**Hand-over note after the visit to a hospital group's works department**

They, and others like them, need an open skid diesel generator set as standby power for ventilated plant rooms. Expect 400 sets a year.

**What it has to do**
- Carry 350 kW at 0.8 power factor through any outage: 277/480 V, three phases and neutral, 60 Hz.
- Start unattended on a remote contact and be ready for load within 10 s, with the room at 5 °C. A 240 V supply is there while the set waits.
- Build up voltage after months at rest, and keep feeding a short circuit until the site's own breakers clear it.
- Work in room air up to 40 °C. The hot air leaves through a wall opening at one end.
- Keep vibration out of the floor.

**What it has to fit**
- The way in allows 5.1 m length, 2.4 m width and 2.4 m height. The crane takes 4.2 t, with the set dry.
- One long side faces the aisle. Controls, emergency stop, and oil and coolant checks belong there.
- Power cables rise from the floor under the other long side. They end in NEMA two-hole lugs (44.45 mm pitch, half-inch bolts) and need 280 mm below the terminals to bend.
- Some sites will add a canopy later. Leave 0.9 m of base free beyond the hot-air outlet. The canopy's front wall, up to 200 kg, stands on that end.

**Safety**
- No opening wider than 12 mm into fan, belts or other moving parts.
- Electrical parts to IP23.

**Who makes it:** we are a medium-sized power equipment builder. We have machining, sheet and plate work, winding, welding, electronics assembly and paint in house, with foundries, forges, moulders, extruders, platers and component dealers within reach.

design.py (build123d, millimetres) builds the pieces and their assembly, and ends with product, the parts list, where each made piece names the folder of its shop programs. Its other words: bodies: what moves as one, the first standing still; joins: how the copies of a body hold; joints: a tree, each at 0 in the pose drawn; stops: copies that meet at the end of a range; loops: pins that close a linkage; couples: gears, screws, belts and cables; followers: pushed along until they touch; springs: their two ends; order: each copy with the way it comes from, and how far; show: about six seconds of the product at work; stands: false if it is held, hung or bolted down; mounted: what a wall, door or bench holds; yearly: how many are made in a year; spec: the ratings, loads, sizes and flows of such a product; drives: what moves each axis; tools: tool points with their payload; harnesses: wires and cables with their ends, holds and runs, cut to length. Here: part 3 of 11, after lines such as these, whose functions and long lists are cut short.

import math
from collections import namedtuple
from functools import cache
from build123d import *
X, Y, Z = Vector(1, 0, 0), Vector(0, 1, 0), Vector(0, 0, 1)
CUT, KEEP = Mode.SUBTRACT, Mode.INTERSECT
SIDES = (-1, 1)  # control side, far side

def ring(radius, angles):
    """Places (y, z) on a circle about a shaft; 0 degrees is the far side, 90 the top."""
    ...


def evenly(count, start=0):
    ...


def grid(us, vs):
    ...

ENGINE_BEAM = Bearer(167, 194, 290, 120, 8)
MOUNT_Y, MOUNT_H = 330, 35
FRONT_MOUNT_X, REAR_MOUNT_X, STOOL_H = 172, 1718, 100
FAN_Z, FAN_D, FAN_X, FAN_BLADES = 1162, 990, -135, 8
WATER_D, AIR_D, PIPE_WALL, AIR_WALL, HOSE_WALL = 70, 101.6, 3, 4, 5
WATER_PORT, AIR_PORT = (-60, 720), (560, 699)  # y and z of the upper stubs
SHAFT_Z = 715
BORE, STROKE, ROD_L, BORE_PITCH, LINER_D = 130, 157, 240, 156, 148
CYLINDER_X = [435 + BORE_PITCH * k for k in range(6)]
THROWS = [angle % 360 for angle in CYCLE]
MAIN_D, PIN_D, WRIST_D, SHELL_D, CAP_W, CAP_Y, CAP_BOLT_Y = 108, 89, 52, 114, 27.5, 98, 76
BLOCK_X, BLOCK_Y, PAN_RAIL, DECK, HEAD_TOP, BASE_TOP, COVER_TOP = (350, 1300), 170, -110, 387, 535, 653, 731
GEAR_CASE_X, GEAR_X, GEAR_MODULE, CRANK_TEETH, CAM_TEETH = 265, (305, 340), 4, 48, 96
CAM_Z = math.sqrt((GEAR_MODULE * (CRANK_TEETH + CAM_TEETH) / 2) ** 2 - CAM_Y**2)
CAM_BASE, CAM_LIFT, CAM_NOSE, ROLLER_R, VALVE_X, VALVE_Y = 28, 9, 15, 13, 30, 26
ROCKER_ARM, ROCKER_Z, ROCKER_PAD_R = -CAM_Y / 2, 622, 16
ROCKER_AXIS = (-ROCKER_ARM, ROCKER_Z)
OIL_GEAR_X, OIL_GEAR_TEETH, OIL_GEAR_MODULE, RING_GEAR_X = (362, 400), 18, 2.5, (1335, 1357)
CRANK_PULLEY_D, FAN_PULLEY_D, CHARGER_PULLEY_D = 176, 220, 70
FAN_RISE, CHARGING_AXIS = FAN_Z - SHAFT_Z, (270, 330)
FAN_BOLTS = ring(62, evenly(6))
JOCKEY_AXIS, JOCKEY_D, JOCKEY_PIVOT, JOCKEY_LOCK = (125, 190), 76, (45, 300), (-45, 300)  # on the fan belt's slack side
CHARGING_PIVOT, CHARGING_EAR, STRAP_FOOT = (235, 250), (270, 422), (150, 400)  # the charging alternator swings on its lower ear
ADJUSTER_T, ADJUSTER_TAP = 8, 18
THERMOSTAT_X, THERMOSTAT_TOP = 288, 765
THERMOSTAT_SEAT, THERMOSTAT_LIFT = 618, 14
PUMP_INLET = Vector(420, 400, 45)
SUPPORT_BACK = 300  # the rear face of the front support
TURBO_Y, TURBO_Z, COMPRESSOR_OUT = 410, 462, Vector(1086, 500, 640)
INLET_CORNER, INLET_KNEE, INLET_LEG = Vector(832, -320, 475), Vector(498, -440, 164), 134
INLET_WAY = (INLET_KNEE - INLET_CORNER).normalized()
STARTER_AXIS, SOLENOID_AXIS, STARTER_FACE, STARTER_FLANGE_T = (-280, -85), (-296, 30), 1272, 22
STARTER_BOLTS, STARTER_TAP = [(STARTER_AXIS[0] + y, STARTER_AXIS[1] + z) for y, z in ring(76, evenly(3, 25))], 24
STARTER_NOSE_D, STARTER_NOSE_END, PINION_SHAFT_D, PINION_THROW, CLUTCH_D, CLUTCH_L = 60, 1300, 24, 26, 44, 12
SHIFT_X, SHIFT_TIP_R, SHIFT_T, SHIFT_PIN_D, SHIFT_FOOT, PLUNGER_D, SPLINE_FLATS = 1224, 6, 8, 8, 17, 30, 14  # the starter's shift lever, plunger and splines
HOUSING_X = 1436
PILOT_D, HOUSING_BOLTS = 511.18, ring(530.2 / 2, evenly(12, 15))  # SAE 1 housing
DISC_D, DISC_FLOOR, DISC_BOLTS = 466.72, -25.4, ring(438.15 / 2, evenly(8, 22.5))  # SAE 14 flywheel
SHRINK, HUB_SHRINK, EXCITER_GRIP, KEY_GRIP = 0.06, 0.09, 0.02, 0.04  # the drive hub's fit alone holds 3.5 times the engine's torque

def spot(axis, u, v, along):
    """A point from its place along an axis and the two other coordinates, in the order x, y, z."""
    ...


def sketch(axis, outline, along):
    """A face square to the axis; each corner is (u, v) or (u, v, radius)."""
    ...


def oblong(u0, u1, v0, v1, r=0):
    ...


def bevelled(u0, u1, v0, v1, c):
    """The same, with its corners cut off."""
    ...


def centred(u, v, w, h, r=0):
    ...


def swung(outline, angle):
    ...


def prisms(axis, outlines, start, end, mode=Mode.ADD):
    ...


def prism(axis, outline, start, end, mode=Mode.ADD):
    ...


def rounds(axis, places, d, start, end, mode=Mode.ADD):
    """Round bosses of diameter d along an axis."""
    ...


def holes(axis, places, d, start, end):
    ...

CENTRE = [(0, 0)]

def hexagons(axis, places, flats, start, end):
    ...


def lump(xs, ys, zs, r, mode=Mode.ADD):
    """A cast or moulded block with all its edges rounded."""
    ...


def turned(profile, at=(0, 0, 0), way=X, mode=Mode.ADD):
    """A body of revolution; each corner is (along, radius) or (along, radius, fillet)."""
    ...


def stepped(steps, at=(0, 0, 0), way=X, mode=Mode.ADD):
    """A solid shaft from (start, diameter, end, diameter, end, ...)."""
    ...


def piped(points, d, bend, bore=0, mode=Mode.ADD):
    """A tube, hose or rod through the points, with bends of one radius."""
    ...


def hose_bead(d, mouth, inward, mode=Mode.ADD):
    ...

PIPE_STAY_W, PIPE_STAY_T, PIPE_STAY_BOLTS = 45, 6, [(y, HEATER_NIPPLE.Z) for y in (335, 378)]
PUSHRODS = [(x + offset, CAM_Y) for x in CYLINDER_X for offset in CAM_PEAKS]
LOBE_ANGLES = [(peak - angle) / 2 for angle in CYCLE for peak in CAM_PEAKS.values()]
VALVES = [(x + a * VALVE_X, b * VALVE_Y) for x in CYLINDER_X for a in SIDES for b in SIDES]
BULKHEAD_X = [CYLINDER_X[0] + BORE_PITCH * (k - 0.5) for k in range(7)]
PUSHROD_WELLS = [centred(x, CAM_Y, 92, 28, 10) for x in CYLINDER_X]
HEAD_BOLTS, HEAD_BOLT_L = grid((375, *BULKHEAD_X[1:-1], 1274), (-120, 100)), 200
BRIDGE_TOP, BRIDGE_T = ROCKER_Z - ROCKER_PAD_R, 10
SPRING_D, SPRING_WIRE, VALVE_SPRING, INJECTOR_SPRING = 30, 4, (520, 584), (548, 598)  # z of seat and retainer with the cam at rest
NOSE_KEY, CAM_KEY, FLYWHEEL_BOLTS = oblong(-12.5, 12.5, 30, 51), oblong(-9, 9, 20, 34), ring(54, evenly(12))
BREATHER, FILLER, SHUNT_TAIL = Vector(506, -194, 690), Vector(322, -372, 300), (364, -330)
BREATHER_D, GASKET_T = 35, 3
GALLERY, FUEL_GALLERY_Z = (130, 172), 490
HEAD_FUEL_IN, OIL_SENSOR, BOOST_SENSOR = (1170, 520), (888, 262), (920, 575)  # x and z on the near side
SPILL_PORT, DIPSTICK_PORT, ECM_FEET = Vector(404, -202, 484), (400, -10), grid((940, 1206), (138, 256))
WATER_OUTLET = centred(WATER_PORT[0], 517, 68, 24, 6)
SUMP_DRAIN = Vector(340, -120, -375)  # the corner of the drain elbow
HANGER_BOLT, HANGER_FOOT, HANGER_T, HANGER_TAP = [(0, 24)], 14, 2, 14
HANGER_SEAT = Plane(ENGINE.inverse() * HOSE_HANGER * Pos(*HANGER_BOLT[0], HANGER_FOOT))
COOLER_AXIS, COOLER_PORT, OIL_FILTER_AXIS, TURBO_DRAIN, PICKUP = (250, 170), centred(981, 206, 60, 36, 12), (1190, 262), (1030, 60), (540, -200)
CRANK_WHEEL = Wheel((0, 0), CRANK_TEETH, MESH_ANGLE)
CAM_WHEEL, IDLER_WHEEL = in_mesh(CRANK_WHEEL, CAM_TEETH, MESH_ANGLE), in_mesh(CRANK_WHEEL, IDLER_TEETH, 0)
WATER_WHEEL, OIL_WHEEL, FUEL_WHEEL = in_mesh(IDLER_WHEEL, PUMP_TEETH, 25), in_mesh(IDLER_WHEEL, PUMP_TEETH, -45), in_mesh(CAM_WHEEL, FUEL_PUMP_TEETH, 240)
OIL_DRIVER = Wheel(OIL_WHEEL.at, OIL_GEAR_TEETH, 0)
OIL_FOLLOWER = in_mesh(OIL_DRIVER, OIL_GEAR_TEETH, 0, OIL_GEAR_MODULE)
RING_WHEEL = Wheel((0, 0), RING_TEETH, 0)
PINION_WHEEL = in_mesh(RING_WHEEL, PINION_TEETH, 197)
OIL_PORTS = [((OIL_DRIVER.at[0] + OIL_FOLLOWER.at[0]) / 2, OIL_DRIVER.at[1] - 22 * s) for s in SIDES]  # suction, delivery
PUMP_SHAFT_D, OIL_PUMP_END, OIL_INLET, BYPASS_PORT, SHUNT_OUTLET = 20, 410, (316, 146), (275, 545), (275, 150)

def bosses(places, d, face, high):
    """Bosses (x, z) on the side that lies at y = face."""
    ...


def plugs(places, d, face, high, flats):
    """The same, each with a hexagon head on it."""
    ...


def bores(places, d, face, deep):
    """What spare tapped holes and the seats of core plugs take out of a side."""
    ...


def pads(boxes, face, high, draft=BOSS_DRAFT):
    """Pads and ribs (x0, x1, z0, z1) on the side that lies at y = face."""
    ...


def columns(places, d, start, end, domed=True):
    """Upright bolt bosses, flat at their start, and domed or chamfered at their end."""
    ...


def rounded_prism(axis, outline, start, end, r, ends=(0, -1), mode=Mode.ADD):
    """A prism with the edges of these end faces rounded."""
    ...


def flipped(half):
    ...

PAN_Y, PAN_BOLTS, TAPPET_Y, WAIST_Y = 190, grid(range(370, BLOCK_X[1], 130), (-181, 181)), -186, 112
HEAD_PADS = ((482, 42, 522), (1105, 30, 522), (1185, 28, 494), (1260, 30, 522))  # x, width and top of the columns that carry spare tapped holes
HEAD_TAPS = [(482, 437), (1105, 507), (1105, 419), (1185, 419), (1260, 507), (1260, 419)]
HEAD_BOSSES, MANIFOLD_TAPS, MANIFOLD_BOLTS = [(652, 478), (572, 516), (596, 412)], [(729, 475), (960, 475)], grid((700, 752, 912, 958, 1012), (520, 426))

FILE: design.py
def make_cylinder_head():
    x0, x1, y, wall = BLOCK_X[0], 1315, BLOCK_Y, 8 - BLOCK_Y
    (in_x, in_z), out_x, out_z, inlet = HEAD_FUEL_IN, BULKHEAD_X[1] - 19, SPILL_PORT.Z, (INLET_CORNER.X, INLET_CORNER.Z)
    with BuildPart() as head:
        rounded_prism("Z", [(x0, wall, 16), (x1, wall, 24), (x1, y, 24), (x0, y, 16)], DECK, HEAD_TOP, 5, [-1])
        rounded_prism("Z", oblong(x0 + 4, x1 - 2, wall - 16, wall + 30, 16), DECK, DECK + 20, 9, [-1])  # deck flange
        lump((x0 + 2, SPILL_PORT.X), (-y - 46, -y + 20), (466, 500), 8)  # fuel pressure regulator
        add(pads([(660, 1030, 432, 516)], wall, 30, 14) + pads([(1180, 1296, 412, 450), (1196, 1296, 500, 526), (384, 506, out_z - 10, out_z + 10), (372, 470, 414, 446)], wall, 9))  # inlet manifold, ribs
        add(bosses([inlet], 112, wall, 32) + bosses([HEAD_FUEL_IN], 24, wall, 8))
        holes("Y", [inlet], 150, -y - 24, -y - 50)
        rounds("X", [(-60, 500), (100, 490), (-85, 436)], 44, x1, x1 + 3)  # core plugs
        prism("X", oblong(-104, -66, 402, 470, 10), x0 + 36, x1 - 50, CUT)  # inlet gallery
        prism("Y", centred(INLET_CORNER.X - 6, INLET_CORNER.Z - 5, 54, 76, 15), -y - 24, -90, CUT)
        prisms("Z", [oblong(x - 50, x - 16, -80, 48, 12) for x in CYLINDER_X], 402, 445, CUT)  # inlet ports
        prisms("Z", [oblong(x + 16, x + 49, -48, y + 15, 12) for x in CYLINDER_X], 402, 445, CUT)  # exhaust ports
        prism("X", oblong(56, 150, 460, 520, 10), x0 + 8, x1 - 60, CUT)  # coolant gallery
        prism("Y", oblong(x0 + 6, x0 + 34, 476, 530, 6), WATER_PORT[0] - 36, 80, CUT)
        prism("X", WATER_OUTLET, x0, x0 + 20, CUT)
        rounds("Z", HEAD_BOLTS, 22, 430, HEAD_TOP)
        holes("Z", HEAD_BOLTS, 16, DECK, HEAD_TOP)
        holes("Z", [(x, 68) for x in BULKHEAD_X[1:-1]], 24, DECK, 475)
        holes("Z", VALVES, 43, DECK, DECK + 4)
        holes("Z", VALVES, 36, DECK, 404)
        holes("Z", VALVES + [(x, 0) for x in CYLINDER_X], 10, DECK, HEAD_TOP)
        holes("Z", VALVES, SPRING_D + 2, VALVE_SPRING[0], HEAD_TOP)
        holes("Z", [(x, 0) for x in CYLINDER_X], 26, DECK + 40, HEAD_TOP)
        holes("X", [(0, FUEL_GALLERY_Z)], 10, CYLINDER_X[0], CYLINDER_X[-1])
        piped([(in_x, -y, in_z), (in_x, -156, in_z), (in_x - 13, -146, in_z), (in_x - 13, -100, in_z), (in_x - 13, 0, FUEL_GALLERY_Z)], 7, 6, mode=CUT)
        piped([SPILL_PORT, SPILL_PORT - X * 20, (SPILL_PORT.X - 20, -155, out_z), (out_x, -155, out_z), (out_x, 0, out_z + 3)], 7, 6, mode=CUT)
        prisms("Z", PUSHROD_WELLS, DECK, HEAD_TOP, CUT)
        add(pads([(x - 12, x + 12, 398, 523) for x in (440, 548, 1062, 1222, 1292)], wall, 16) + pads([(590, 640, 430, 524), (380, 414, 498, 524)], wall, 13)  # bolt columns
            + pads([(x - w / 2, x + w / 2, 398, top) for x, w, top in HEAD_PADS], wall, 21) + pads([(x - 10, x + 10, 470, 524) for x in BULKHEAD_X[1:-2]], y, 10)
            + pads([(672, 754, 468, 482), (910, 1000, 468, 482)], wall - 30, 5) + plugs(MANIFOLD_BOLTS, 22, wall, 17, 13))
        add(bosses(HEAD_BOSSES, 24, wall, 24) + bosses(MANIFOLD_TAPS[:1], 40, wall - 30, 11) + bosses(MANIFOLD_TAPS[1:], 24, wall - 30, 11))
        add(bores(HEAD_TAPS, 10, wall - 21, 12) + bores(HEAD_BOSSES, 10, wall - 24, 12) + bores(MANIFOLD_TAPS, 12, wall - 41, 12), mode=CUT)
    return head.part


def make_head_bolt():
    with BuildPart() as screw:
        stepped((-HEAD_BOLT_L, 16, 0, 22, 3), way=Z)
        hexagons("Z", CENTRE, 18, 3, 15)
    return screw.part


COVER_STUDS, STUD_BOSS_D = grid((372, 600, 827, 1053, 1268), (-160, 160)), 34
HOUSING_PLUGS = [(766, 606), (792, 606), (985, 612), (1148, 604), (1196, 604)]
HOUSING_TAPS, CUP_PLUG = [(392, 560), (481, 564), (785, 562), (885, 560), (1185, 556)], [(676, 616)]


def make_rocker_housing():
    x0, x1, top, wall = BLOCK_X[0], 1290, BASE_TOP - GASKET_T, 156
    flank = [(wall + 1, HEAD_TOP), (wall + 1, 584, 8), (wall - 2, 592, 8), (wall - 2, 630, 10), (168, 641, 4), (168, top)]
    with BuildPart() as housing:
        prism("X", flank + flipped(flank), x0, x1)
        prism("Z", oblong(x0, x1, -170, 170, 30), HEAD_TOP, top, KEEP)
        add(columns(COVER_STUDS, STUD_BOSS_D, top, top - 24, domed=False) + pads([(388, 570, 597, top - 6)], 2 - wall, 18, 10)  # breather chamber
            + pads([(x - 9, x + 9, HEAD_TOP + 7, 608) for x in (580, 735, 1082, 1233)], 1 - wall, 14) + pads([(614, 644, z - 3, z + 3) for z in (594, 607, 620)], 2 - wall, 6)
            + pads([(462, 504, HEAD_TOP + 6, 580), (1110, 1215, 578, 590)], -wall, 11) + pads([(x - 10, x + 10, HEAD_TOP + 7, 625) for x in CYLINDER_X], wall - 1, 10))
        add(columns([(x, 0.97 * y) for x, y in COVER_STUDS], 24, top - 1, top - 60) + bosses(CUP_PLUG, 48, 2 - wall, 15) + bosses(HOUSING_TAPS, 24, -wall, 17)
            + bosses([BOOST_SENSOR], 32, -wall, 14) + plugs(HOUSING_PLUGS, 19, 2 - wall, 9, 13))
        add(bores(CUP_PLUG, 38, -wall - 13, 9) + bores(HOUSING_TAPS, 10, -wall - 17, 10) + bores([BOOST_SENSOR], 12, -BLOCK_Y, 12), mode=CUT)
        prism("Z", oblong(x0 + 8, x1 - 4, -146, 146, 18), HEAD_TOP, BASE_TOP, CUT)
        prisms("Z", [centred(x, ROCKER_AXIS[0], 36, 44, 6) for x in BULKHEAD_X[1:-1]], HEAD_TOP, ROCKER_AXIS[1] + 20)  # pedestals
        rounds("X", [ROCKER_AXIS], 23.9, x0 + 4, x1 - 2)
        prism("X", [(-165, HEAD_TOP), (-60, HEAD_TOP), (-70, 775, 38), (-155, 775, 38)], x1 - 1, x1 + 14)  # lifting eye
        holes("X", [(-112, 733)], 42, x1 - 1, x1 + 14)
    return housing.part


COVER_END, COVER_VENTS, COVER_HOSE_Z = 1287, (375, 1040), COVER_TOP + 12


def make_cover_elbow():
    """Its tail points to +x."""
    with BuildPart() as elbow:
        stepped((-20, 16, -14, 24, 12), way=Z)
        stepped((0, 24, 14, 14, 40))
        piped([(0, 0, -20), (0, 0, 0), (40, 0, 0)], 10, 6, mode=CUT)
    return elbow.part


def make_cover_hose():
    """Leads the fumes from the cover's rear end to the breather."""
    with BuildPart() as hose:
        turned(oblong(COVER_VENTS[0] + 14, COVER_VENTS[1] - 14, 7 * HOSE_GRIP, 11), (0, 0, COVER_HOSE_Z))
    return hose.part


def make_cover_gasket():
    with BuildPart() as gasket:
        prism("Z", oblong(BLOCK_X[0], COVER_END, -168, 168, 25), BASE_TOP - GASKET_T, BASE_TOP)
        rounds("Z", COVER_STUDS, STUD_BOSS_D, BASE_TOP - GASKET_T, BASE_TOP)
        prism("Z", oblong(BLOCK_X[0] + 8, COVER_END - 6, -146, 146, 18), BASE_TOP - GASKET_T, BASE_TOP, CUT)
    return gasket.part


COVER_SCALLOPS = ((612, 728), (928, 1038))  # the flanks lean in between three swells
# The cover's skin, level by level: the height over its seat, how far the outline is drawn in, and the scallops' depth
COVER_LEVELS, COVER_WALL = ((8, -3, 1), (17, 2, 5), (30, 3, 15), (45, 3.5, 28), (59, 4, 40), (69, 6.5, 46), (75.5, 13, 46), (78, 22, 44)), 5


def cover_outline(inset, scallop):
    x0, x1, y = BLOCK_X[0] + 12 + inset + scallop / 4, COVER_END - 14 - inset - scallop / 6, 159 - inset
    side = [corner for a, b in COVER_SCALLOPS for corner in ((a - 14, y, 24), (a + 20, y - scallop, 24), (b - 20, y - scallop, 24), (b + 14, y, 24))]
    half = [(x0, y, 38), *side, (x1, y, 32)]
    return half + [(x, -v, r) for x, v, r in half[::-1]]


def make_valve_cover():
    x0, x1, vents = BLOCK_X[0], COVER_END, [(x, 0) for x in COVER_VENTS]
    elbow = [(BREATHER.X, -100, 700), (BREATHER.X, -100, 742), (BREATHER.X, BREATHER.Y, 742), BREATHER]
    with BuildPart() as cover:
        loft([sketch("Z", cover_outline(inset, scallop), BASE_TOP + z) for z, inset, scallop in COVER_LEVELS])
        rounded_prism("Z", oblong(x0, x1, -168, 168, 25), BASE_TOP, BASE_TOP + 14, 6, [-1])
        loft([sketch("Z", cover_outline(inset + COVER_WALL + 2, scallop + 2), BASE_TOP + z - COVER_WALL) for z, inset, scallop in COVER_LEVELS[1:]], ruled=True, mode=CUT)
        prism("Z", oblong(x0 + 24, x1 - 26, -140, 140, 32), BASE_TOP, BASE_TOP + 13, CUT)
        add(columns(COVER_STUDS, STUD_BOSS_D, BASE_TOP, BASE_TOP + 22) + columns(vents, 40, BASE_TOP + 10, COVER_TOP - 2))
        hexagons("Z", COVER_STUDS, 13, BASE_TOP + 18, BASE_TOP + 31)
        rounds("Z", COVER_STUDS, 8, BASE_TOP + 31, BASE_TOP + 41)
        piped(elbow, 28, 20)
        piped(elbow, 20, 20, mode=CUT)
        holes("Z", vents, 25, COVER_TOP - 2, COVER_TOP + 1)
        holes("Z", vents, 16, BASE_TOP, COVER_TOP)
    return cover.part


SUMP_Y, SUMP_WALL = 172, 6


def sump_outline(wall):
    """From the side: the well in front, and a shallow tray behind it."""
    return [(371 + wall, -40, 40), (371 + wall, wall - 412, 40 - wall), (750 - wall, wall - 412, 56 - wall), (772 - wall, wall - 172, 44 + wall), (1270 - wall, wall - 172, 50 - wall),
            (1294 - wall, -40, 40)]

def make_oil_sump():
    x0, x1 = BLOCK_X
    with BuildPart() as sump:
        rounded_prism("Y", sump_outline(0), -SUMP_Y, SUMP_Y, 32)
        add([rib for s in SIDES for rib in pads([(x - 13, x + 13, -372, PAN_RAIL + 20) for x in (452, 504, 596, 648)], s * SUMP_Y, 6, 45)]
            + plugs([(688, -340)], 26, -SUMP_Y, 10, 19))  # ribs, and a spare drain plug
        split(bisect_by=Plane.XY.offset(PAN_RAIL), keep=Keep.BOTTOM)
        rounded_prism("Z", oblong(x0, x1, -PAN_Y, PAN_Y, 16), PAN_RAIL, PAN_RAIL - 12, 5, [-1])
        add(columns(PAN_BOLTS, 26, PAN_RAIL, PAN_RAIL - 22, domed=False))
        hexagons("Z", PAN_BOLTS, 13, PAN_RAIL - 29, PAN_RAIL - 18)
        rounded_prism("Y", sump_outline(SUMP_WALL), SUMP_WALL - SUMP_Y, SUMP_Y - SUMP_WALL, 32 - SUMP_WALL, mode=CUT)
        for d, root, mode in ((12, 38, Mode.ADD), (8, 45, CUT)):
            piped([SUMP_DRAIN + X * root, SUMP_DRAIN, SUMP_DRAIN - Y * 44], d, 16, mode=mode)
        holes("Y", [PICKUP], 30, 160, 180)
        stepped((0, 18, HANGER_TAP + 6), HANGER_SEAT.origin, HANGER_SEAT.z_dir)  # a blind boss for the hose hanger
        stepped((0, 6, HANGER_TAP), HANGER_SEAT.origin, HANGER_SEAT.z_dir, CUT)
    return sump.part


def make_dipstick():
    x, z = DIPSTICK_PORT
    with BuildPart() as stick:
        piped([(x, -BLOCK_Y - 14, z), (x, -300, z), (x, -300, 280)], 12, 25)
        stepped((262, 18, 292), (x, -300, 0), Z)
        rounds("Y", [(x, 305)], 32, -304, -296)
        holes("Y", [(x, 305)], 18, -304, -296)
    return stick.part


def make_gear_case():
    x0, x1 = GEAR_CASE_X, BLOCK_X[0]
    outline = [(-190, PAN_RAIL, 14), (190, PAN_RAIL, 14), (190, 400, 60), (60, 505, 30), (-150, 490, 200), (-337, 440, 110), (-337, 60, 90)]
    filler = [(FILLER.X, -310, 211), (FILLER.X, FILLER.Y, 255), FILLER]
    shunt = [(*SHUNT_TAIL, 74), (*SHUNT_TAIL, 27), (SHUNT_OUTLET[0], -300, 27), (SHUNT_OUTLET[0], 0, SHUNT_OUTLET[1]), (SHUNT_OUTLET[0], 190, SHUNT_OUTLET[1])]
    cover_bolts = [(-215, -60), (-328, 110), (-328, 230), (-328, 350), (-265, 440), (-150, 470), (120, 430), (172, 260), (172, 60), (172, -85)]
    with BuildPart() as case:
        rounded_prism("X", outline, x0, x1, 12, [-1])
        rounded_prism("X", [(-190, PAN_RAIL, 10), (0, 0, 10), (-150, 490, 10), (-347, 448, 110), (-347, 55, 90)], x0, x0 + 14, 5, [-1])  # cover flange
        for p in cover_bolts[1:5]:
            turned([(x0, 0), (x0, 22), (x0 + 36, 19, 14), (x0 + 36, 0)], (0, *p))
        hexagons("X", cover_bolts, 16, x0 - 8, x0)
        prism("X", [(180, 125), (332, 125, 68), (332, -146, 62), (191, -146, 20), (191, -100), (180, -100)], GEAR_X[0] - 5, x1)  # pump drives
        stepped((104, 50, 206, 110, x0), (0, 0, FAN_RISE))  # fan spindle
        prism("X", oblong(180, CHARGING_PIVOT[0] + 14, CHARGING_PIVOT[1] - 24, CHARGING_PIVOT[1] + 14, 13), x0, x0 + 30)  # carries the charging alternator
        holes("X", [JOCKEY_PIVOT, JOCKEY_LOCK, CHARGING_PIVOT, STRAP_FOOT], 12, x0, x0 + ADJUSTER_TAP)
        piped(filler, 44, 30)
        stepped((0, 52, 22, 40, 30, 58, 62, 24, 84), FILLER, Z)
        piped(filler, 34, 30, mode=CUT)
        prism("Z", [(x0, -250), (x0, -318, 12), (340, -348, 30), (382, -348, 12), (382, -290, 12), (x1, -290), (x1, -250)], 10, 44)
        rounds("Z", [SHUNT_TAIL], 16, 44, 74)
        piped(shunt, 10, 12, mode=CUT)  # from the expansion tank to the pump's suction
        for wheel in (CRANK_WHEEL, CAM_WHEEL):
            holes("X", [wheel.at], GEAR_MODULE * (wheel.teeth + 4), GEAR_X[0] - 20, GEAR_X[1] + 1)
            holes("X", [wheel.at], 96, GEAR_X[1], x1)
        for wheel in (IDLER_WHEEL, WATER_WHEEL, OIL_WHEEL, FUEL_WHEEL):
            holes("X", [wheel.at], GEAR_MODULE * (wheel.teeth + 4), GEAR_X[0] - 0.2, GEAR_X[1] + 0.2)
        rounds("X", [IDLER_WHEEL.at], 49.9, GEAR_X[0] - 1, GEAR_X[1] + 1)
        holes("X", [WATER_WHEEL.at, OIL_WHEEL.at, FUEL_WHEEL.at], PUMP_SHAFT_D, GEAR_X[1], x1)
        stepped((x0, 90 + 24, x0 + 12, 91, x1), mode=CUT)
    return case.part


STAY_TAPS = [(y, z - SHAFT_Z) for y, z in PIPE_STAY_BOLTS]


FOOT_PAD_D, FOOT_PAD_T, FOOT_SEAT_T = 144, 27, 20


def make_front_support():
    """A cast yoke under the gear case; each leg sweeps forward into a round foot, with a web on its inner side."""
    sole, (inner, outer) = ENGINE_BEAM.top + MOUNT_H - SHAFT_Z, (MOUNT_Y + s * 70 for s in SIDES)
    half = [(196, PAN_RAIL, 60), (outer, -205, 90), (outer, sole - 10), (inner, sole - 10), (inner, -222, 80)]
    sweep_of_leg = [(FRONT_MOUNT_X, sole), (SUPPORT_BACK, sole, 52), (SUPPORT_BACK, 0), (GEAR_CASE_X, 0), (GEAR_CASE_X, -190, 200), (250, -290, 200),
                    (250, sole + FOOT_PAD_T - 1, 34), (FRONT_MOUNT_X, sole + FOOT_PAD_T - 1)]
    web = [(128, sole + 4, 9), (128, -330, 40), (226, -286, 90), (262, -196, 9), (285, -196, 9), (270, sole + 20, 9)]
    feet = [(FRONT_MOUNT_X, s * MOUNT_Y) for s in SIDES]
    with BuildPart() as support:
        prism("X", half + flipped(half), FRONT_MOUNT_X, SUPPORT_BACK)
        prism("Y", sweep_of_leg, -outer - 1, outer + 1, KEEP)
        fillet([edge for edge in support.edges().filter_by(Plane.XZ) if edge.center().Z < -300 and edge.center().X > FRONT_MOUNT_X + 1 and edge.length > 40], 11)
        for s, foot in zip(SIDES, feet):
            turned([(sole, 0), (sole, FOOT_PAD_D / 2, 6), (sole + FOOT_PAD_T, FOOT_PAD_D / 2 - 1, 12), (sole + FOOT_PAD_T, 0)], (*foot, 0), Z)
            rounded_prism("Y", web, s * (inner + 14), s * (inner + 32), 8)
        holes("Z", feet, 46, sole + FOOT_SEAT_T, sole + 60)
        holes("Z", feet, 18, sole, sole + FOOT_SEAT_T)
        holes("X", STAY_TAPS, 10, SUPPORT_BACK - 20, SUPPORT_BACK)
    return support.part


def starter_ears(start, end):
    for bolt in STARTER_BOLTS:
        extrude(Face(wrapped([(STARTER_AXIS, 36), (bolt, 15)], start)), end - start, X)


def make_flywheel_housing():
    """SAE 1 face."""
    x0, x1 = BLOCK_X[1], HOUSING_X
    with BuildPart() as housing:
        turned([(x0, 0), (x0, 275, 25), (x1 - 30, 305, 10), (x1 - 28, 345, 5), (x1, 345), (x1, 0)])
        for s in SIDES:
            prisms("Y", [oblong(1322, 1412, 160, 222, 10), oblong(1318, 1412, -190, -128, 10)], s * 150, s * 300)  # mounting pads
            prism("Y", oblong(1322, 1412, 10, 95, 10), s * 250, s * 318)
            holes("Y", [(1342, 195), (1392, 195)], 14, s * 275, s * 300)
            hexagons("Y", [(1342, 45), (1388, 45)], 20, s * 318, s * 328)
        prism("X", [(-240, 150), (240, 150), (190, 300, 25), (-190, 300, 25)], x0 + 18, 1385)
        rounds("X", [STARTER_AXIS], 104, STARTER_FACE, 1410)
        rounds("X", [PINION_WHEEL.at], STARTER_NOSE_D + 20, STARTER_FACE, x0 + 20)
        starter_ears(STARTER_FACE, STARTER_FACE + STARTER_TAP + 8)
        holes("X", CENTRE, PILOT_D, x0 + 22, x1)
        stepped((x0, 137, x0 + 10, 136 + 24, x1), mode=CUT)
        holes("X", [PINION_WHEEL.at], STARTER_NOSE_D + 0.1, STARTER_FACE, RING_GEAR_X[1] + 3)
        holes("X", STARTER_BOLTS, 12, STARTER_FACE, STARTER_FACE + STARTER_TAP)
        holes("X", HOUSING_BOLTS, 10, x1 - 28, x1)
    return housing.part


def gear(wheel, module=GEAR_MODULE, backlash=0.25):
    """The outline of a wheel's involute teeth, about its own axis."""
    pitch_r, pressure = module * wheel.teeth / 2, math.radians(20)
    involute = lambda a: math.tan(a) - a
    flank = []
    for r in (pitch_r + k * module for k in (-1.25, 0, 1)):
        half = math.pi / 2 / wheel.teeth - backlash / 4 / pitch_r + involute(pressure) - involute(math.acos(min(1, pitch_r * math.cos(pressure) / r)))
        flank.append((r, math.degrees(half)))
    tooth = [(r, -a) for r, a in flank] + flank[::-1]
    return [ring(r, [middle + a])[0] for middle in evenly(wheel.teeth, wheel.first) for r, a in tooth]


def wrapped(circles, x):
    """The taut loop round circles ((y, z), radius), which are listed anticlockwise."""
    leaves = [math.degrees(math.atan2(b[1] - a[1], b[0] - a[0]) - math.acos((r - s) / math.dist(a, b))) for (a, r), (b, s) in zip(circles, circles[1:] + circles[:1])]
    arcs = [[spot("X", y + u, z + v, x) for u, v in ring(r, (start, start + (end - start) % 360 / 2, end))]
            for ((y, z), r), start, end in zip(circles, leaves[-1:] + leaves, leaves)]
    return Wire([edge for arc, following in zip(arcs, arcs[1:] + arcs[:1]) for edge in (Edge.make_three_point_arc(*arc), Edge.make_line(arc[2], following[0]))])


def make_crankshaft():
    """With its keys and the flywheel's bolts."""
    with BuildPart() as crank:
        stepped((110, 90, BLOCK_X[0] + 1, MAIN_D, CYLINDER_X[0] - 56))
        stepped((CYLINDER_X[-1] + 56, MAIN_D, BLOCK_X[1] + 0.2, 136, 1335))
        for x, throw in zip(CYLINDER_X, THROWS):
            web = swung([(-56, 132, 45), (-60, 10), (-100, -55, 10), (-45, -108, 40), (45, -108, 40), (100, -55, 10), (60, 10), (56, 132, 45)], throw)
            for s in SIDES:
                prism("X", web, x + s * 26, x + s * 56)
            rounds("X", ring(STROKE / 2, [90 + throw]), PIN_D, x - 26, x + 26)
        for x in BULKHEAD_X[1:-1]:
            rounds("X", CENTRE, MAIN_D, x - 22, x + 22)
        for span in ((115, 220), GEAR_X):
            prism("X", NOSE_KEY, *span)
        rounds("X", FLYWHEEL_BOLTS, 16, 1335, 1372)
        hexagons("X", FLYWHEEL_BOLTS, 21, 1372, 1383)
    return crank.part


def make_crank_gear():
    with BuildPart() as wheel:
        prism("X", gear(CRANK_WHEEL), *GEAR_X)
        holes("X", CENTRE, 90, *GEAR_X)
        prism("X", NOSE_KEY, *GEAR_X, CUT)
    return wheel.part


def make_cam_gear():
    with BuildPart() as wheel:
        prism("X", gear(CAM_WHEEL), *GEAR_X)
        holes("X", CENTRE, 60, *GEAR_X)
        prism("X", CAM_KEY, *GEAR_X, CUT)
        holes("X", ring(112, evenly(6)), 80, *GEAR_X)
    return wheel.part


def make_idler_gear():
    with BuildPart() as wheel:
        prism("X", gear(IDLER_WHEEL), *GEAR_X)
        holes("X", CENTRE, 50, *GEAR_X)
    return wheel.part


NOSE_REACH = CAM_BASE + CAM_LIFT - CAM_NOSE


def cam_lift(angle):
    """The lift of a roller on a tangent cam whose nose points so many degrees away from it."""
    off, flank = math.radians(abs((angle + 180) % 360 - 180)), math.acos((CAM_BASE - CAM_NOSE) / NOSE_REACH)
    rest = CAM_BASE + ROLLER_R
    if off >= flank:
        return 0
    if rest * math.tan(flank - off) <= NOSE_REACH * math.sin(flank):
        return rest / math.cos(flank - off) - rest
    return NOSE_REACH * math.cos(off) + math.sqrt((CAM_NOSE + ROLLER_R) ** 2 - (NOSE_REACH * math.sin(off)) ** 2) - rest


def make_camshaft():
    with BuildPart() as cam:
        stepped((GEAR_X[0], 60, GEAR_X[1], 90, BLOCK_X[0] - 0.2, 50, BLOCK_X[1] - 2))
        prism("X", CAM_KEY, *GEAR_X)
        for x in BULKHEAD_X:
            rounds("X", CENTRE, 76, max(x - 22, BLOCK_X[0] - 1), min(x + 22, BLOCK_X[1] - 2))
        extrude([Face(wrapped([((0, 0), CAM_BASE), (ring(NOSE_REACH, [90 + angle])[0], CAM_NOSE)], x - 10)) for (x, _), angle in zip(PUSHRODS, LOBE_ANGLES)], 20, X)
    return cam.part


def make_connecting_rod():
    """The big end's axis is x; the small end lies along +z."""
    with BuildPart() as rod:
        rounds("X", CENTRE, 118, -25.8, 25.8)
        prism("X", oblong(-64, 64, -30, 30, 10), -20, 20)  # bolt bosses of the cap
        prism("X", [(-24, 40), (24, 40), (17, ROD_L), (-17, ROD_L)], -13, 13)
        rounds("X", [(0, ROD_L)], 74, -19, 19)
        for s in SIDES:
            prism("X", oblong(-10, 10, 72, ROD_L - 48, 9), s * 5, s * 13, CUT)
        holes("X", CENTRE, PIN_D + 0.1, -26, 26)
        holes("X", [(0, ROD_L)], WRIST_D + 0.1, -26, 26)
    return rod.part


def make_piston():
    """With its pin and three rings, about the pin's axis."""
    r, crown = BORE / 2 - 0.05, DECK - ROD_L - STROKE / 2 - 1
    lands = [p for z in (52, 42, 30) for p in ((z + 3, r - 0.6), (z + 3, r), (z, r), (z, r - 0.6))]
    with BuildPart() as piston:
        turned([(-42, 0), (crown - 8, 0), (crown - 17, 35), (crown - 12, 41), (crown, 44), (crown, r - 0.6), *lands, (24, r - 0.6), (24, r), (-42, r)], way=Z)
        prism("Z", centred(0, 0, 40, 108, 12), -42, 41, CUT)
        prisms("Z", [centred(s * 66, 0, 20, 100) for s in SIDES], -42, 0, CUT)
        rounds("X", CENTRE, WRIST_D, -25, 25)
    return piston.part


RING_SEAT_R = 226


def make_flywheel():
    """SAE 14 recess."""
    floor, (x0, x1) = HOUSING_X + DISC_FLOOR, RING_GEAR_X
    with BuildPart() as wheel:
        turned([(x0, 0), (x0, RING_SEAT_R), (x1, RING_SEAT_R), (x1, 244), (floor + 10, 244), (floor + 10, DISC_D / 2), (floor, DISC_D / 2), (floor, 190), (1372, 165), (1372, 0)])
        holes("X", DISC_BOLTS, 12, floor - 28, floor)
        holes("X", FLYWHEEL_BOLTS, 16, x0, 1372)
    return wheel.part


def make_ring_gear():
    """Shrunk on the flywheel"""
    with BuildPart() as wheel:
        prism("X", gear(RING_WHEEL), *RING_GEAR_X)
        holes("X", CENTRE, 2 * RING_SEAT_R - SHRINK, *RING_GEAR_X)
    return wheel.part


CLUTCH_X = SHIFT_X - PINION_THROW / 2 + SHIFT_TIP_R


def make_starter_pinion():
    """With its sleeve and overrunning clutch, at rest; the solenoid pushes it along its shaft into the ring gear"""
    with BuildPart() as pinion:
        stepped((CLUTCH_X, CLUTCH_D, CLUTCH_X + CLUTCH_L, PINION_SHAFT_D - 0.1, 1310))
        prism("X", gear(PINION_WHEEL), 1308, RING_GEAR_X[1] - PINION_THROW)
        prism("X", ring((SPLINE_FLATS + 0.1) / math.sqrt(3), evenly(6)), CLUTCH_X, STARTER_NOSE_END + 2, CUT)
    return pinion.part


FAN_BELT_X, CHARGING_BELT_X, BELT_T = (114, 150), (156, 172), 5


def make_crank_pulley():
    with BuildPart() as pulley:
        stepped((110, CRANK_PULLEY_D, 182, 310, 226))  # with the damper
        holes("X", CENTRE, 90, 110, 226)
        prism("X", NOSE_KEY, 110, 226, CUT)
    return pulley.part


def make_fan_hub():
    with BuildPart() as hub:
        stepped((FAN_X - 8, 49.9, FAN_X, 150, FAN_X + 20, 84, 80, 120, 110, FAN_PULLEY_D, 154, 120, 205.8))
        holes("X", CENTRE, 50.1, 103.8, 206)
        holes("X", FAN_BOLTS, 10, FAN_X, FAN_X + 20)
    return hub.part


def belt(xs, *pulleys):
    """A ribbed belt from the crank pulley round pulleys (axis, diameter); the ribs are left off"""
    outer, inner = (wrapped([(axis, d / 2 + out) for axis, d in (((0, 0), CRANK_PULLEY_D), *pulleys)], xs[0]) for out in (BELT_T, 0))
    extrude(Face(outer, [inner]), xs[1] - xs[0], X)


def make_fan_belt():
    with BuildPart() as band:
        belt(FAN_BELT_X, (JOCKEY_AXIS, JOCKEY_D), ((0, FAN_RISE), FAN_PULLEY_D))
    return band.part


def make_charging_belt():
    with BuildPart() as band:
        belt(CHARGING_BELT_X, (CHARGING_AXIS, CHARGER_PULLEY_D))
    return band.part


def make_belt_tensioner():
    """It swings on a bolt in the gear case to tighten the fan belt, and a second bolt clamps it in its slot"""
    face, (y, z) = GEAR_CASE_X - ADJUSTER_T, JOCKEY_LOCK
    with BuildPart() as arm:
        extrude(Face(wrapped([(JOCKEY_PIVOT, 27), ((y, z + 20), 20), ((y, z - 20), 20)], face)), ADJUSTER_T, X)
        rounds("X", [JOCKEY_PIVOT], 54, 205, face)
        extrude(Face(wrapped([(JOCKEY_PIVOT, 27), (JOCKEY_AXIS, 24)], 178)), 27, X)
        stepped((106, 32, 109.8, 24.9, 154.2, 36, 178), (0, *JOCKEY_AXIS))
        stepped((178, 30, face, 12.2, GEAR_CASE_X), (0, *JOCKEY_PIVOT), mode=CUT)
        prism("X", centred(y + 1, z, 15, 54, 7), face, GEAR_CASE_X, CUT)
    return arm.part


def make_jockey_pulley():
    """With its sealed bearing"""
    with BuildPart() as pulley:
        stepped((110, JOCKEY_D + 8, FAN_BELT_X[0] - 1, JOCKEY_D, FAN_BELT_X[1] + 1, JOCKEY_D + 8, 154))
        holes("X", CENTRE, 25, 110, 154)
    return pulley.part


def make_adjusting_strap():
    """The charging alternator's upper ear is clamped in its slot"""
    way = (Vector(CHARGING_EAR) - Vector(STRAP_FOOT)).normalized()
    near, far = ((CHARGING_EAR[0] + s * 20 * way.X, CHARGING_EAR[1] + s * 20 * way.Y) for s in SIDES)
    face = GEAR_CASE_X - ADJUSTER_T
    with BuildPart() as strap:
        extrude(Face(wrapped([(STRAP_FOOT, 15), (far, 15)], face)), ADJUSTER_T, X)
        extrude(Face(wrapped([(near, 6.5), (far, 6.5)], face)), ADJUSTER_T, X, mode=CUT)
        holes("X", [STRAP_FOOT], 13, face, GEAR_CASE_X)
    return strap.part


def make_charging_alternator():
    y, z = CHARGING_AXIS
    with BuildPart() as case:
        turned([(180, 0), (180, 28), (250, 28), (250, 70, 15), (420, 70, 20), (420, 0)], (0, y, z))
        turned(oblong(318, 352, 60, 73), (0, y, z))  # stator pack
        for ear, x, thick, hole in ((CHARGING_PIVOT, GEAR_CASE_X - ADJUSTER_T, ADJUSTER_T, 12.2), (CHARGING_EAR, GEAR_CASE_X, ADJUSTER_TAP, 12)):
            extrude(Face(wrapped([(CHARGING_AXIS, 55), (ear, 16)], x)), thick, X)
            holes("X", [ear], hole, x, x + thick)
        prisms("X", [[(y + u, z + v, r) for u, v, r in swung(oblong(-4, 4, 34, 72), a)] for a in evenly(12)], 404, 420, CUT)  # vents
        holes("X", [CHARGING_AXIS], 22.1, 180, 300.2)
    return case.part


def make_charging_pulley():
    with BuildPart() as pulley:
        stepped((152, CHARGER_PULLEY_D, 179.8, 22, 300))
    return pulley.part


# Each cam works through a roller lifter, a pushrod and a rocker on two valves or an injector's plunger
def make_pushrod():
    """With its lifter, about the roller's axis."""
    with BuildPart() as rod:
        stepped((0, 27.9, 70, 13, BRIDGE_TOP - CAM_Z - CAM_BASE - ROLLER_R), way=Z)
        rounds("X", CENTRE, 2 * ROLLER_R, -5, 5)
    return rod.part


def rocker_angle(lift):
    return math.degrees(math.asin(lift / ROCKER_ARM))


def make_rocker():
    """About its shaft."""
    with BuildPart() as rocker:
        prism("X", [(-ROCKER_ARM, -8), (ROCKER_ARM, -8), (ROCKER_ARM, 10), (0, 26, 30), (-ROCKER_ARM, 10)], -7, 7)
        rounds("X", [(s * ROCKER_ARM, 0) for s in SIDES], 2 * ROCKER_PAD_R, -10, 10)
        rounds("X", CENTRE, 42, 0.5 - VALVE_X / 2, VALVE_X / 2 - 0.5)
        holes("X", CENTRE, 24, -VALVE_X / 2, VALVE_X / 2)
    return rocker.part


def make_valve_pair():
    """Two valves with their retainers and bridge."""
    retainer, stem = VALVE_SPRING[1], 4.96
    with BuildPart() as pair:
        for s in SIDES:
            turned([(DECK, 0), (DECK, 21), (DECK + 4, 21), (DECK + 4, 17), (DECK + 14, stem), (retainer, stem), (retainer, SPRING_D / 2), (retainer + 5, SPRING_D / 2),
                    (retainer + 5, stem), (BRIDGE_TOP - BRIDGE_T, stem), (BRIDGE_TOP - BRIDGE_T, 0)], (0, s * VALVE_Y, 0), Z)
        prism("Z", centred(0, 0, 16, 2 * VALVE_Y + 18, 7), BRIDGE_TOP - BRIDGE_T, BRIDGE_TOP)
    return pair.part


def make_engine_spring(name):
    """Its free length is 12 more than its span with the cam at rest."""
    span, lift, _ = ENGINE_SPRINGS[name]
    with BuildPart() as spring:
        turned(oblong(0, span[1] - span[0] - lift, SPRING_D / 2 - SPRING_WIRE, SPRING_D / 2), way=Z)
    return spring.part


def make_unit_injector():
    with BuildPart() as injector:
        stepped((DECK, 10, DECK + 40, 26, FUEL_GALLERY_Z - 6, 18, FUEL_GALLERY_Z + 6, 26, HEAD_TOP, 36, INJECTOR_SPRING[0]), way=Z)
        prism("X", [(0, HEAD_TOP), (85, HEAD_TOP), (85, 572, 6), (22, 572, 6), (22, 545), (0, 545)], -12, 12)  # spill valve and solenoid
        stepped((DECK, 1, DECK + 6, 3, FUEL_GALLERY_Z - 8, 10, INJECTOR_SPRING[0]), way=Z, mode=CUT)
        holes("X", [(0, FUEL_GALLERY_Z)], 3, -10, 10)
    return injector.part


def make_injector_plunger():
    with BuildPart() as plunger:
        stepped((FUEL_GALLERY_Z + 2, 9.94, INJECTOR_SPRING[1], SPRING_D, BRIDGE_TOP), way=Z)
    return plunger.part


def make_inlet_elbow():
    start, port = Vector(INLET_CORNER.X, -BLOCK_Y - 24, INLET_CORNER.Z), (INLET_CORNER.X - 14, INLET_CORNER.Z - 12)
    with BuildPart() as elbow:
        piped([start, INLET_CORNER, INLET_CORNER + INLET_WAY * INLET_LEG], AIR_D, 62, AIR_D - 12)
        hose_bead(AIR_D, INLET_CORNER + INLET_WAY * INLET_LEG, -INLET_WAY)
        turned([(0, AIR_D / 2 - 3), (0, 66), (4, 72), (12, 72), (16, 66), (16, AIR_D / 2 - 3)], start, -Y)  # V-band
        stepped((-24, 16, 24, 8, 46), start + Vector(22, -9, 73), Vector(3, 0, -1))
        rounds("Y", [port], 28, INLET_CORNER.Y - 56, INLET_CORNER.Y - 38)
        add(bores([port], 10, INLET_CORNER.Y - 56, 10), mode=CUT)
    return elbow.part


def make_thermostat_housing():
    y = WATER_PORT[0]
    with BuildPart() as housing:
        rounded_prism("Z", oblong(243, BLOCK_X[0], y - 55, y + 55, 18), 502, 640, 5, [-1])
        hexagons("Z", [(256, y - 40), (256, y + 40), (336, y + 40)], 13, 640, 647)
        rounds("Z", [(THERMOSTAT_X, y)], WATER_D, 640, THERMOSTAT_TOP)
        hose_bead(WATER_D, (THERMOSTAT_X, y, THERMOSTAT_TOP), -Z)
        rounds("Z", [(330, y - 42)], 8, 640, 662)  # tail for the vent line
        holes("Z", [(330, y - 42)], 4, THERMOSTAT_SEAT - 1, 662)
        holes("Z", [(THERMOSTAT_X, y)], WATER_D - 10, THERMOSTAT_SEAT - 1, THERMOSTAT_TOP)
        prism("Z", oblong(250, BLOCK_X[0] - 7, y - 48, y + 48, 12), 505, THERMOSTAT_SEAT, CUT)
        prism("X", WATER_OUTLET, THERMOSTAT_X, BLOCK_X[0], CUT)
        holes("Y", [BYPASS_PORT], 20, y, y + 55)
    return housing.part


def make_thermostat_seat():
    """With the bridge and the pin on which the wax capsule pushes itself open"""
    r = WATER_D / 2 - 5
    with BuildPart() as seat:
        turned(oblong(0, 4, r - 4, r), way=Z)
        prism("Y", [(1 - r, 3), (-8, 32), (8, 32), (r - 1, 3), (r - 4, 3), (7, 29), (-7, 29), (4 - r, 3)], -3, 3)
        stepped((-22, 4.9, 30), way=Z)
    return seat.part


def make_thermostat_valve():
    """It opens from 87 C"""
    with BuildPart() as valve:
        stepped((-34, 18, -2, WATER_D - 14, 0, 12, 10), way=Z)
        holes("Z", CENTRE, 5, -24, 10)
    return valve.part


IMPELLER_X, BYPASS_INLET, COOLER_X, FILTER_HEAD_Z = (358, 382), Vector(436, 298, 112), (540, 1110), (120, 230)


def make_water_pump():
    """It draws from the radiator and the bypass, and delivers into the oil cooler"""
    (x, y, z), axis, (x0, x1) = PUMP_INLET, (0, *WATER_WHEEL.at), IMPELLER_X
    way = [(x0 + 21, COOLER_AXIS[0], 103), (x0 + 21, *COOLER_AXIS), (COOLER_X[0], *COOLER_AXIS)]
    with BuildPart() as pump:
        turned([(BLOCK_X[0], 0), (BLOCK_X[0], 70), (x1 + 8, 70, 8), (x1 + 8, 56), (462, 56, 18), (462, 0)], axis)
        rounds("Y", [(x, z)], WATER_D, axis[1], y)
        hose_bead(WATER_D, PUMP_INLET, -Y)
        piped(way, 56, 40)
        rounds("X", [COOLER_AXIS], 84, COOLER_X[0] - 12, COOLER_X[0])
        stepped((-50, 32, 0), BYPASS_INLET, Z)
        stepped((BLOCK_X[0], PUMP_SHAFT_D, x0, 128, x1, 62, x1 + 6, 96, 452), axis, mode=CUT)
        holes("Y", [(x, z)], WATER_D - 10, axis[1], y)
        piped(way, 46, 40, mode=CUT)
        stepped((-55, 20, 0), BYPASS_INLET, Z, CUT)
    return pump.part


def pump_drive(wheel, end):
    """A pump's gear and shaft."""
    prism("X", gear(wheel), *GEAR_X)
    stepped((GEAR_X[1], PUMP_SHAFT_D - 0.08, end))


def make_water_pump_rotor():
    x0, x1 = IMPELLER_X
    with BuildPart() as rotor:
        pump_drive(WATER_WHEEL, x0 + 12)
        stepped((x0 + 1, 92, x0 + 4))
        prisms("X", [swung([(24, 2), (36, -6), (41, -19), (38, -20), (33, -8), (22, -1)], a) for a in evenly(6)], x0 + 4, x1 - 1)
    return rotor.part


def make_bypass_tube():
    """Returns the coolant to the pump while the thermostat is shut; the shunt line joins it"""
    (x, z), (u, v) = BYPASS_PORT, SHUNT_OUTLET
    way = [(x, WATER_PORT[0] + 55, z), (x, BYPASS_INLET.Y, z), (BYPASS_INLET.X, BYPASS_INLET.Y, z - 60), BYPASS_INLET]
    branch = [(u, 190, v), (u, 220, v), (u + 20, BYPASS_INLET.Y, 225), (BYPASS_INLET.X, BYPASS_INLET.Y, 225)]
    with BuildPart() as tube:
        for wall, mode in ((0, Mode.ADD), (2, CUT)):
            piped(way, 24 - 2 * wall, 45, mode=mode)
            piped(branch, 14 - 2 * wall, 25, mode=mode)
    return tube.part


def make_oil_pump():
    y, z = OIL_PORTS[0][0], OIL_DRIVER.at[1]
    with BuildPart() as pump:
        prism("X", centred(y, z, 116, 80, 26), BLOCK_X[0], OIL_PUMP_END)
        hexagons("X", grid((y - 42, y + 42), (z - 24, z + 24)), 13, OIL_PUMP_END, OIL_PUMP_END + 7)
        for wheel in (OIL_DRIVER, OIL_FOLLOWER):
            holes("X", [wheel.at], OIL_GEAR_MODULE * (OIL_GEAR_TEETH + 2) + 0.3, OIL_GEAR_X[0] - 0.1, OIL_GEAR_X[1] + 0.1)
            holes("X", [wheel.at], PUMP_SHAFT_D, BLOCK_X[0], OIL_GEAR_X[1] + 7)
        holes("X", OIL_PORTS, 22, OIL_GEAR_X[0], OIL_PUMP_END)
    return pump.part


def make_oil_pump_rotor():
    with BuildPart() as rotor:
        pump_drive(OIL_WHEEL, OIL_GEAR_X[1] + 6)
        prism("X", gear(OIL_DRIVER, OIL_GEAR_MODULE), *OIL_GEAR_X)
    return rotor.part


def make_oil_pump_gear():
    with BuildPart() as wheel:
        stepped((BLOCK_X[0] + 1, PUMP_SHAFT_D - 0.08, OIL_GEAR_X[1] + 6))
        prism("X", gear(OIL_FOLLOWER, OIL_GEAR_MODULE), *OIL_GEAR_X)
    return wheel.part


def make_oil_pickup():
    """From the sump's floor to the pump"""
    x, z = PICKUP
    with BuildPart() as tube:
        piped([(OIL_PUMP_END, *OIL_PORTS[0]), (450, *OIL_PORTS[0]), (x, 214, -70), (x, 214, z), (x, 0, z), (x, 0, -370)], 30, 28, 24)
        turned([(-366, 12), (-366, 15), (-384, 55), (-394, 55), (-394, 52), (-386, 52), (-370, 12)], (x, 0, 0), Z)
    return tube.part


def make_oil_delivery_pipe():
    """From the pump to the cooler"""
    with BuildPart() as tube:
        piped([(OIL_PUMP_END, *OIL_PORTS[1]), (450, *OIL_PORTS[1]), (560, OIL_INLET[0], -80), (700, *OIL_INLET), (COOLER_X[1], *OIL_INLET)], 26, 60, 22)
    return tube.part


COOLER_TUBE_Y, COOLER_TUBE_D, COOLER_TUBE_R, TURBO_FEED_Y = [COOLER_AXIS[0] + 22 * k for k in (-1, 0, 1)], 14, 20, 215


def make_oil_cooler():
    """Coolant passes the shell into the block; oil passes the tubes and the spin-on filter into the gallery"""
    (x0, x1), (y, z), (u, v), (z0, z1) = COOLER_X, COOLER_AXIS, OIL_FILTER_AXIS, FILTER_HEAD_Z
    with BuildPart() as cooler:
        turned([(x0, 0), (x0, 55, 12), (x0 + 30, 55), (x0 + 30, 60), (x0 + 46, 60), (x0 + 46, 55), (x1 + 20, 55), (x1 + 20, 0)], (0, y, z))
        prisms("Y", [centred(x, z + 15, 84, 100, 12) for x in (BULKHEAD_X[2], BULKHEAD_X[4])], BLOCK_Y, y + 10)
        prism("Y", oblong(x1, 1270, z0, z1, 8), BLOCK_Y, 340)
        hexagons("Y", grid((x1 + 45, 1250), (z0 + 20, z1 - 20)), 16, 340, 348)
        turned([(-150, 0), (-150, 66, 20), (z0 - 12, 66), (z0 - 12, 69), (z0, 69), (z0, 0)], (u, v, 0), Z)
        stepped((x0, 46, x0 + 10, 96, x1), (0, y, z), mode=CUT)
        prism("Y", COOLER_PORT, BLOCK_Y, y, CUT)
        holes("X", grid(COOLER_TUBE_Y, (z - COOLER_TUBE_R, z + COOLER_TUBE_R)), COOLER_TUBE_D, x1, x1 + 10)
        holes("X", [OIL_INLET], 22, x1, x1 + 10)
        prisms("X", [oblong(y - 40, 330, z - 40, z - 4, 6), oblong(y - 40, y + 40, z + 4, z + 44, 6)], x1 + 10, x1 + 30, CUT)  # headers
        piped([(x1 + 25, v, z + 30), (u + 51, v, z + 30), (u + 51, v, z0 - 5)], 18, 14, mode=CUT)
        turned([(-144, 0), (-144, 63, 16), (z0, 63), (z0, 0)], (u, v, 0), Z, CUT)
        piped([(u, v, z0 - 5), (u, v, GALLERY[1]), (u, BLOCK_Y, GALLERY[1])], 18, 14, mode=CUT)
        holes("Z", [(u, TURBO_FEED_Y)], 8, GALLERY[1], z1)
    return cooler.part


def make_cooler_tube():
    x0, x1 = COOLER_X[0] + 70, COOLER_X[1] + 10
    with BuildPart() as tube:
        piped([(x1, 0, -COOLER_TUBE_R), (x0, 0, -COOLER_TUBE_R), (x0, 0, COOLER_TUBE_R), (x1, 0, COOLER_TUBE_R)], COOLER_TUBE_D, COOLER_TUBE_R - 2, COOLER_TUBE_D - 2)
    return tube.part


def make_filter_element(d, bore, length):
    """Pleated paper between two end caps, open at z = 0; it is passed from the outside"""
    pleats = [ring(d / 2 - (d - bore) / 3 * (k % 2), [a])[0] for k, a in enumerate(evenly(40))]
    with BuildPart() as element:
        prism("Z", pleats, 3, length - 3)
        for z in (0, length - 3):
            rounds("Z", CENTRE, d + 2, z, z + 3)
        holes("Z", CENTRE, bore, 0, length - 3)
    return element.part


MANIFOLD_AXIS, TURBINE_X = (232, 445), 885


def make_exhaust_manifold():
    y, z = MANIFOLD_AXIS
    with BuildPart() as manifold:
        turned([(428, 0), (428, 42, 20), (1290, 42, 20), (1290, 0)], (0, y, z))
        prisms("Y", [centred(x + 33, 428, 54, 62, 12) for x in CYLINDER_X], BLOCK_Y, y)
        prisms("Y", [centred(x + 33, 428, 96, 66, 14) for x in CYLINDER_X], BLOCK_Y, BLOCK_Y + 10)
        hexagons("Y", [(x + 33 + 37 * s, 406) for x in CYLINDER_X for s in SIDES], 15, BLOCK_Y + 10, BLOCK_Y + 22)
        for x in (700, 1010):  # slip joints
            stepped((x - 18, 94, x + 18), (0, y, z))
        prism("Y", centred(TURBINE_X, z, 90, 70, 12), y, 280)
        holes("X", [MANIFOLD_AXIS], 68, 440, 1278)
        prisms("Y", [centred(x + 33, 428, 34, 34, 10) for x in CYLINDER_X], BLOCK_Y, y - 8, CUT)
        holes("Y", [(TURBINE_X, z)], 52, y, 280)
    return manifold.part


CLEANER_END, CLEANER_WAY, CLEANER_L = Vector(1470, TURBO_Y, 695), X.rotate(Axis.Y, -38), 240

TURBINE_FACES, CARTRIDGE_X, CARTRIDGE_W = (838, 932), 982, 92
TURBO_AXIS = (0, TURBO_Y, TURBO_Z)


def make_turbine_housing():
    """With the 127 mm exhaust elbow"""
    (x0, x1), z = TURBINE_FACES, MANIFOLD_AXIS[1]
    exhaust = [(x0, TURBO_Y, TURBO_Z), (690, TURBO_Y, TURBO_Z), (690, 680, TURBO_Z), (690, 680, 660)]
    with BuildPart() as housing:
        turned([(x0, 0), (x0, 120, 44), (x1, 120, 44), (x1, 0)], TURBO_AXIS)
        prism("Y", centred(TURBINE_X, z, 80, 66, 12), 280, 340)
        prism("Y", centred(TURBINE_X, z, 118, 90, 12), 280, 292)
        piped(exhaust, 139, 95)
        turned([(x0 - 26, 60), (x0 - 24, 80), (x0 - 10, 80), (x0 - 8, 60)], TURBO_AXIS)  # V-band
        rounds("Z", [exhaust[-1][:2]], 175, 648, 660)
        piped(exhaust, 127, 95, mode=CUT)
        turned([(x0, 0), (x0, 63.5), (866, 50), (882, 50), (882, 70), (902, 70), (902, 8), (x1, 8), (x1, 0)], TURBO_AXIS, mode=CUT)
        turned(bevelled(856, 918, 64, 110, 16), TURBO_AXIS, mode=CUT)  # scroll
        holes("Y", [(TURBINE_X, z)], 52, 280, 325)
    return housing.part


def make_turbocharger():
    """The bearing housing and the compressor's cover"""
    x, x0 = COMPRESSOR_OUT.X, TURBINE_FACES[1]
    with BuildPart() as turbo:
        turned([(x0, 0), (x0, 74), (x0 + 12, 74), (x0 + 18, 42), (x - 70, 42), (x - 64, 76), (x - 54, 76), (x - 54, 130, 50), (x + 54, 130, 50), (x + 54, 0)], TURBO_AXIS)
        prism("X", centred(TURBO_Y, TURBO_Z, CARTRIDGE_W, CARTRIDGE_W, 20), CARTRIDGE_X - 24, CARTRIDGE_X + 24)
        rounds("Z", [(x, COMPRESSOR_OUT.Y)], AIR_D, TURBO_Z, COMPRESSOR_OUT.Z)
        hose_bead(AIR_D, COMPRESSOR_OUT, -Z)
        turned([(x0, 0), (x0, 8), (x - 28, 8), (x - 28, 84), (x - 10, 84), (x - 10, 56), (x + 10, 44), (x + 24, 44), (x + 54, 58), (x + 54, 0)], TURBO_AXIS, mode=CUT)
        turned(bevelled(x - 34, x + 36, 68, 120, 17), TURBO_AXIS, mode=CUT)  # scroll
        holes("Z", [(x, COMPRESSOR_OUT.Y)], AIR_D - 14, TURBO_Z + 50, COMPRESSOR_OUT.Z)
        holes("Y", [(CARTRIDGE_X, TURBO_Z)], 6, TURBO_Y - CARTRIDGE_W / 2, TURBO_Y)
        holes("Z", [(CARTRIDGE_X, TURBO_Y)], 14, TURBO_Z - CARTRIDGE_W / 2, TURBO_Z)
    return turbo.part


def make_turbo_rotor():
    """Turbine wheel, shaft and compressor wheel; the blades are flat"""
    x = COMPRESSOR_OUT.X
    turbine, compressor = [(868, 6), (868, 42), (884, 48), (900, 48), (900, 6)], [(x - 26, 6), (x - 26, 54), (x - 12, 54), (x + 8, 42), (x + 18, 42), (x + 18, 6)]
    with BuildPart() as rotor:
        turned([(862, 0), (862, 12), (888, 16), (899, 47), (901.8, 47), (901.8, 7.96), (x - 27.8, 7.96), (x - 27.8, 53), (x - 25, 53), (x - 12, 17), (x + 24, 11), (x + 24, 0)])
        add([Solid.extrude(sketch("Y", blade, -1), Y * 2).rotate(Axis.X, a) for blade, count in ((turbine, 9), (compressor, 7)) for a in evenly(count)])
    return rotor.part


def make_turbo_oil_feed():
    x = OIL_FILTER_AXIS[0]
    with BuildPart() as tube:
        piped([(x, TURBO_FEED_Y, FILTER_HEAD_Z[1]), (x, TURBO_FEED_Y, 290), (CARTRIDGE_X, 315, 290), (CARTRIDGE_X, 315, TURBO_Z), (CARTRIDGE_X, TURBO_Y - CARTRIDGE_W / 2, TURBO_Z)], 12, 30, 8)
    return tube.part
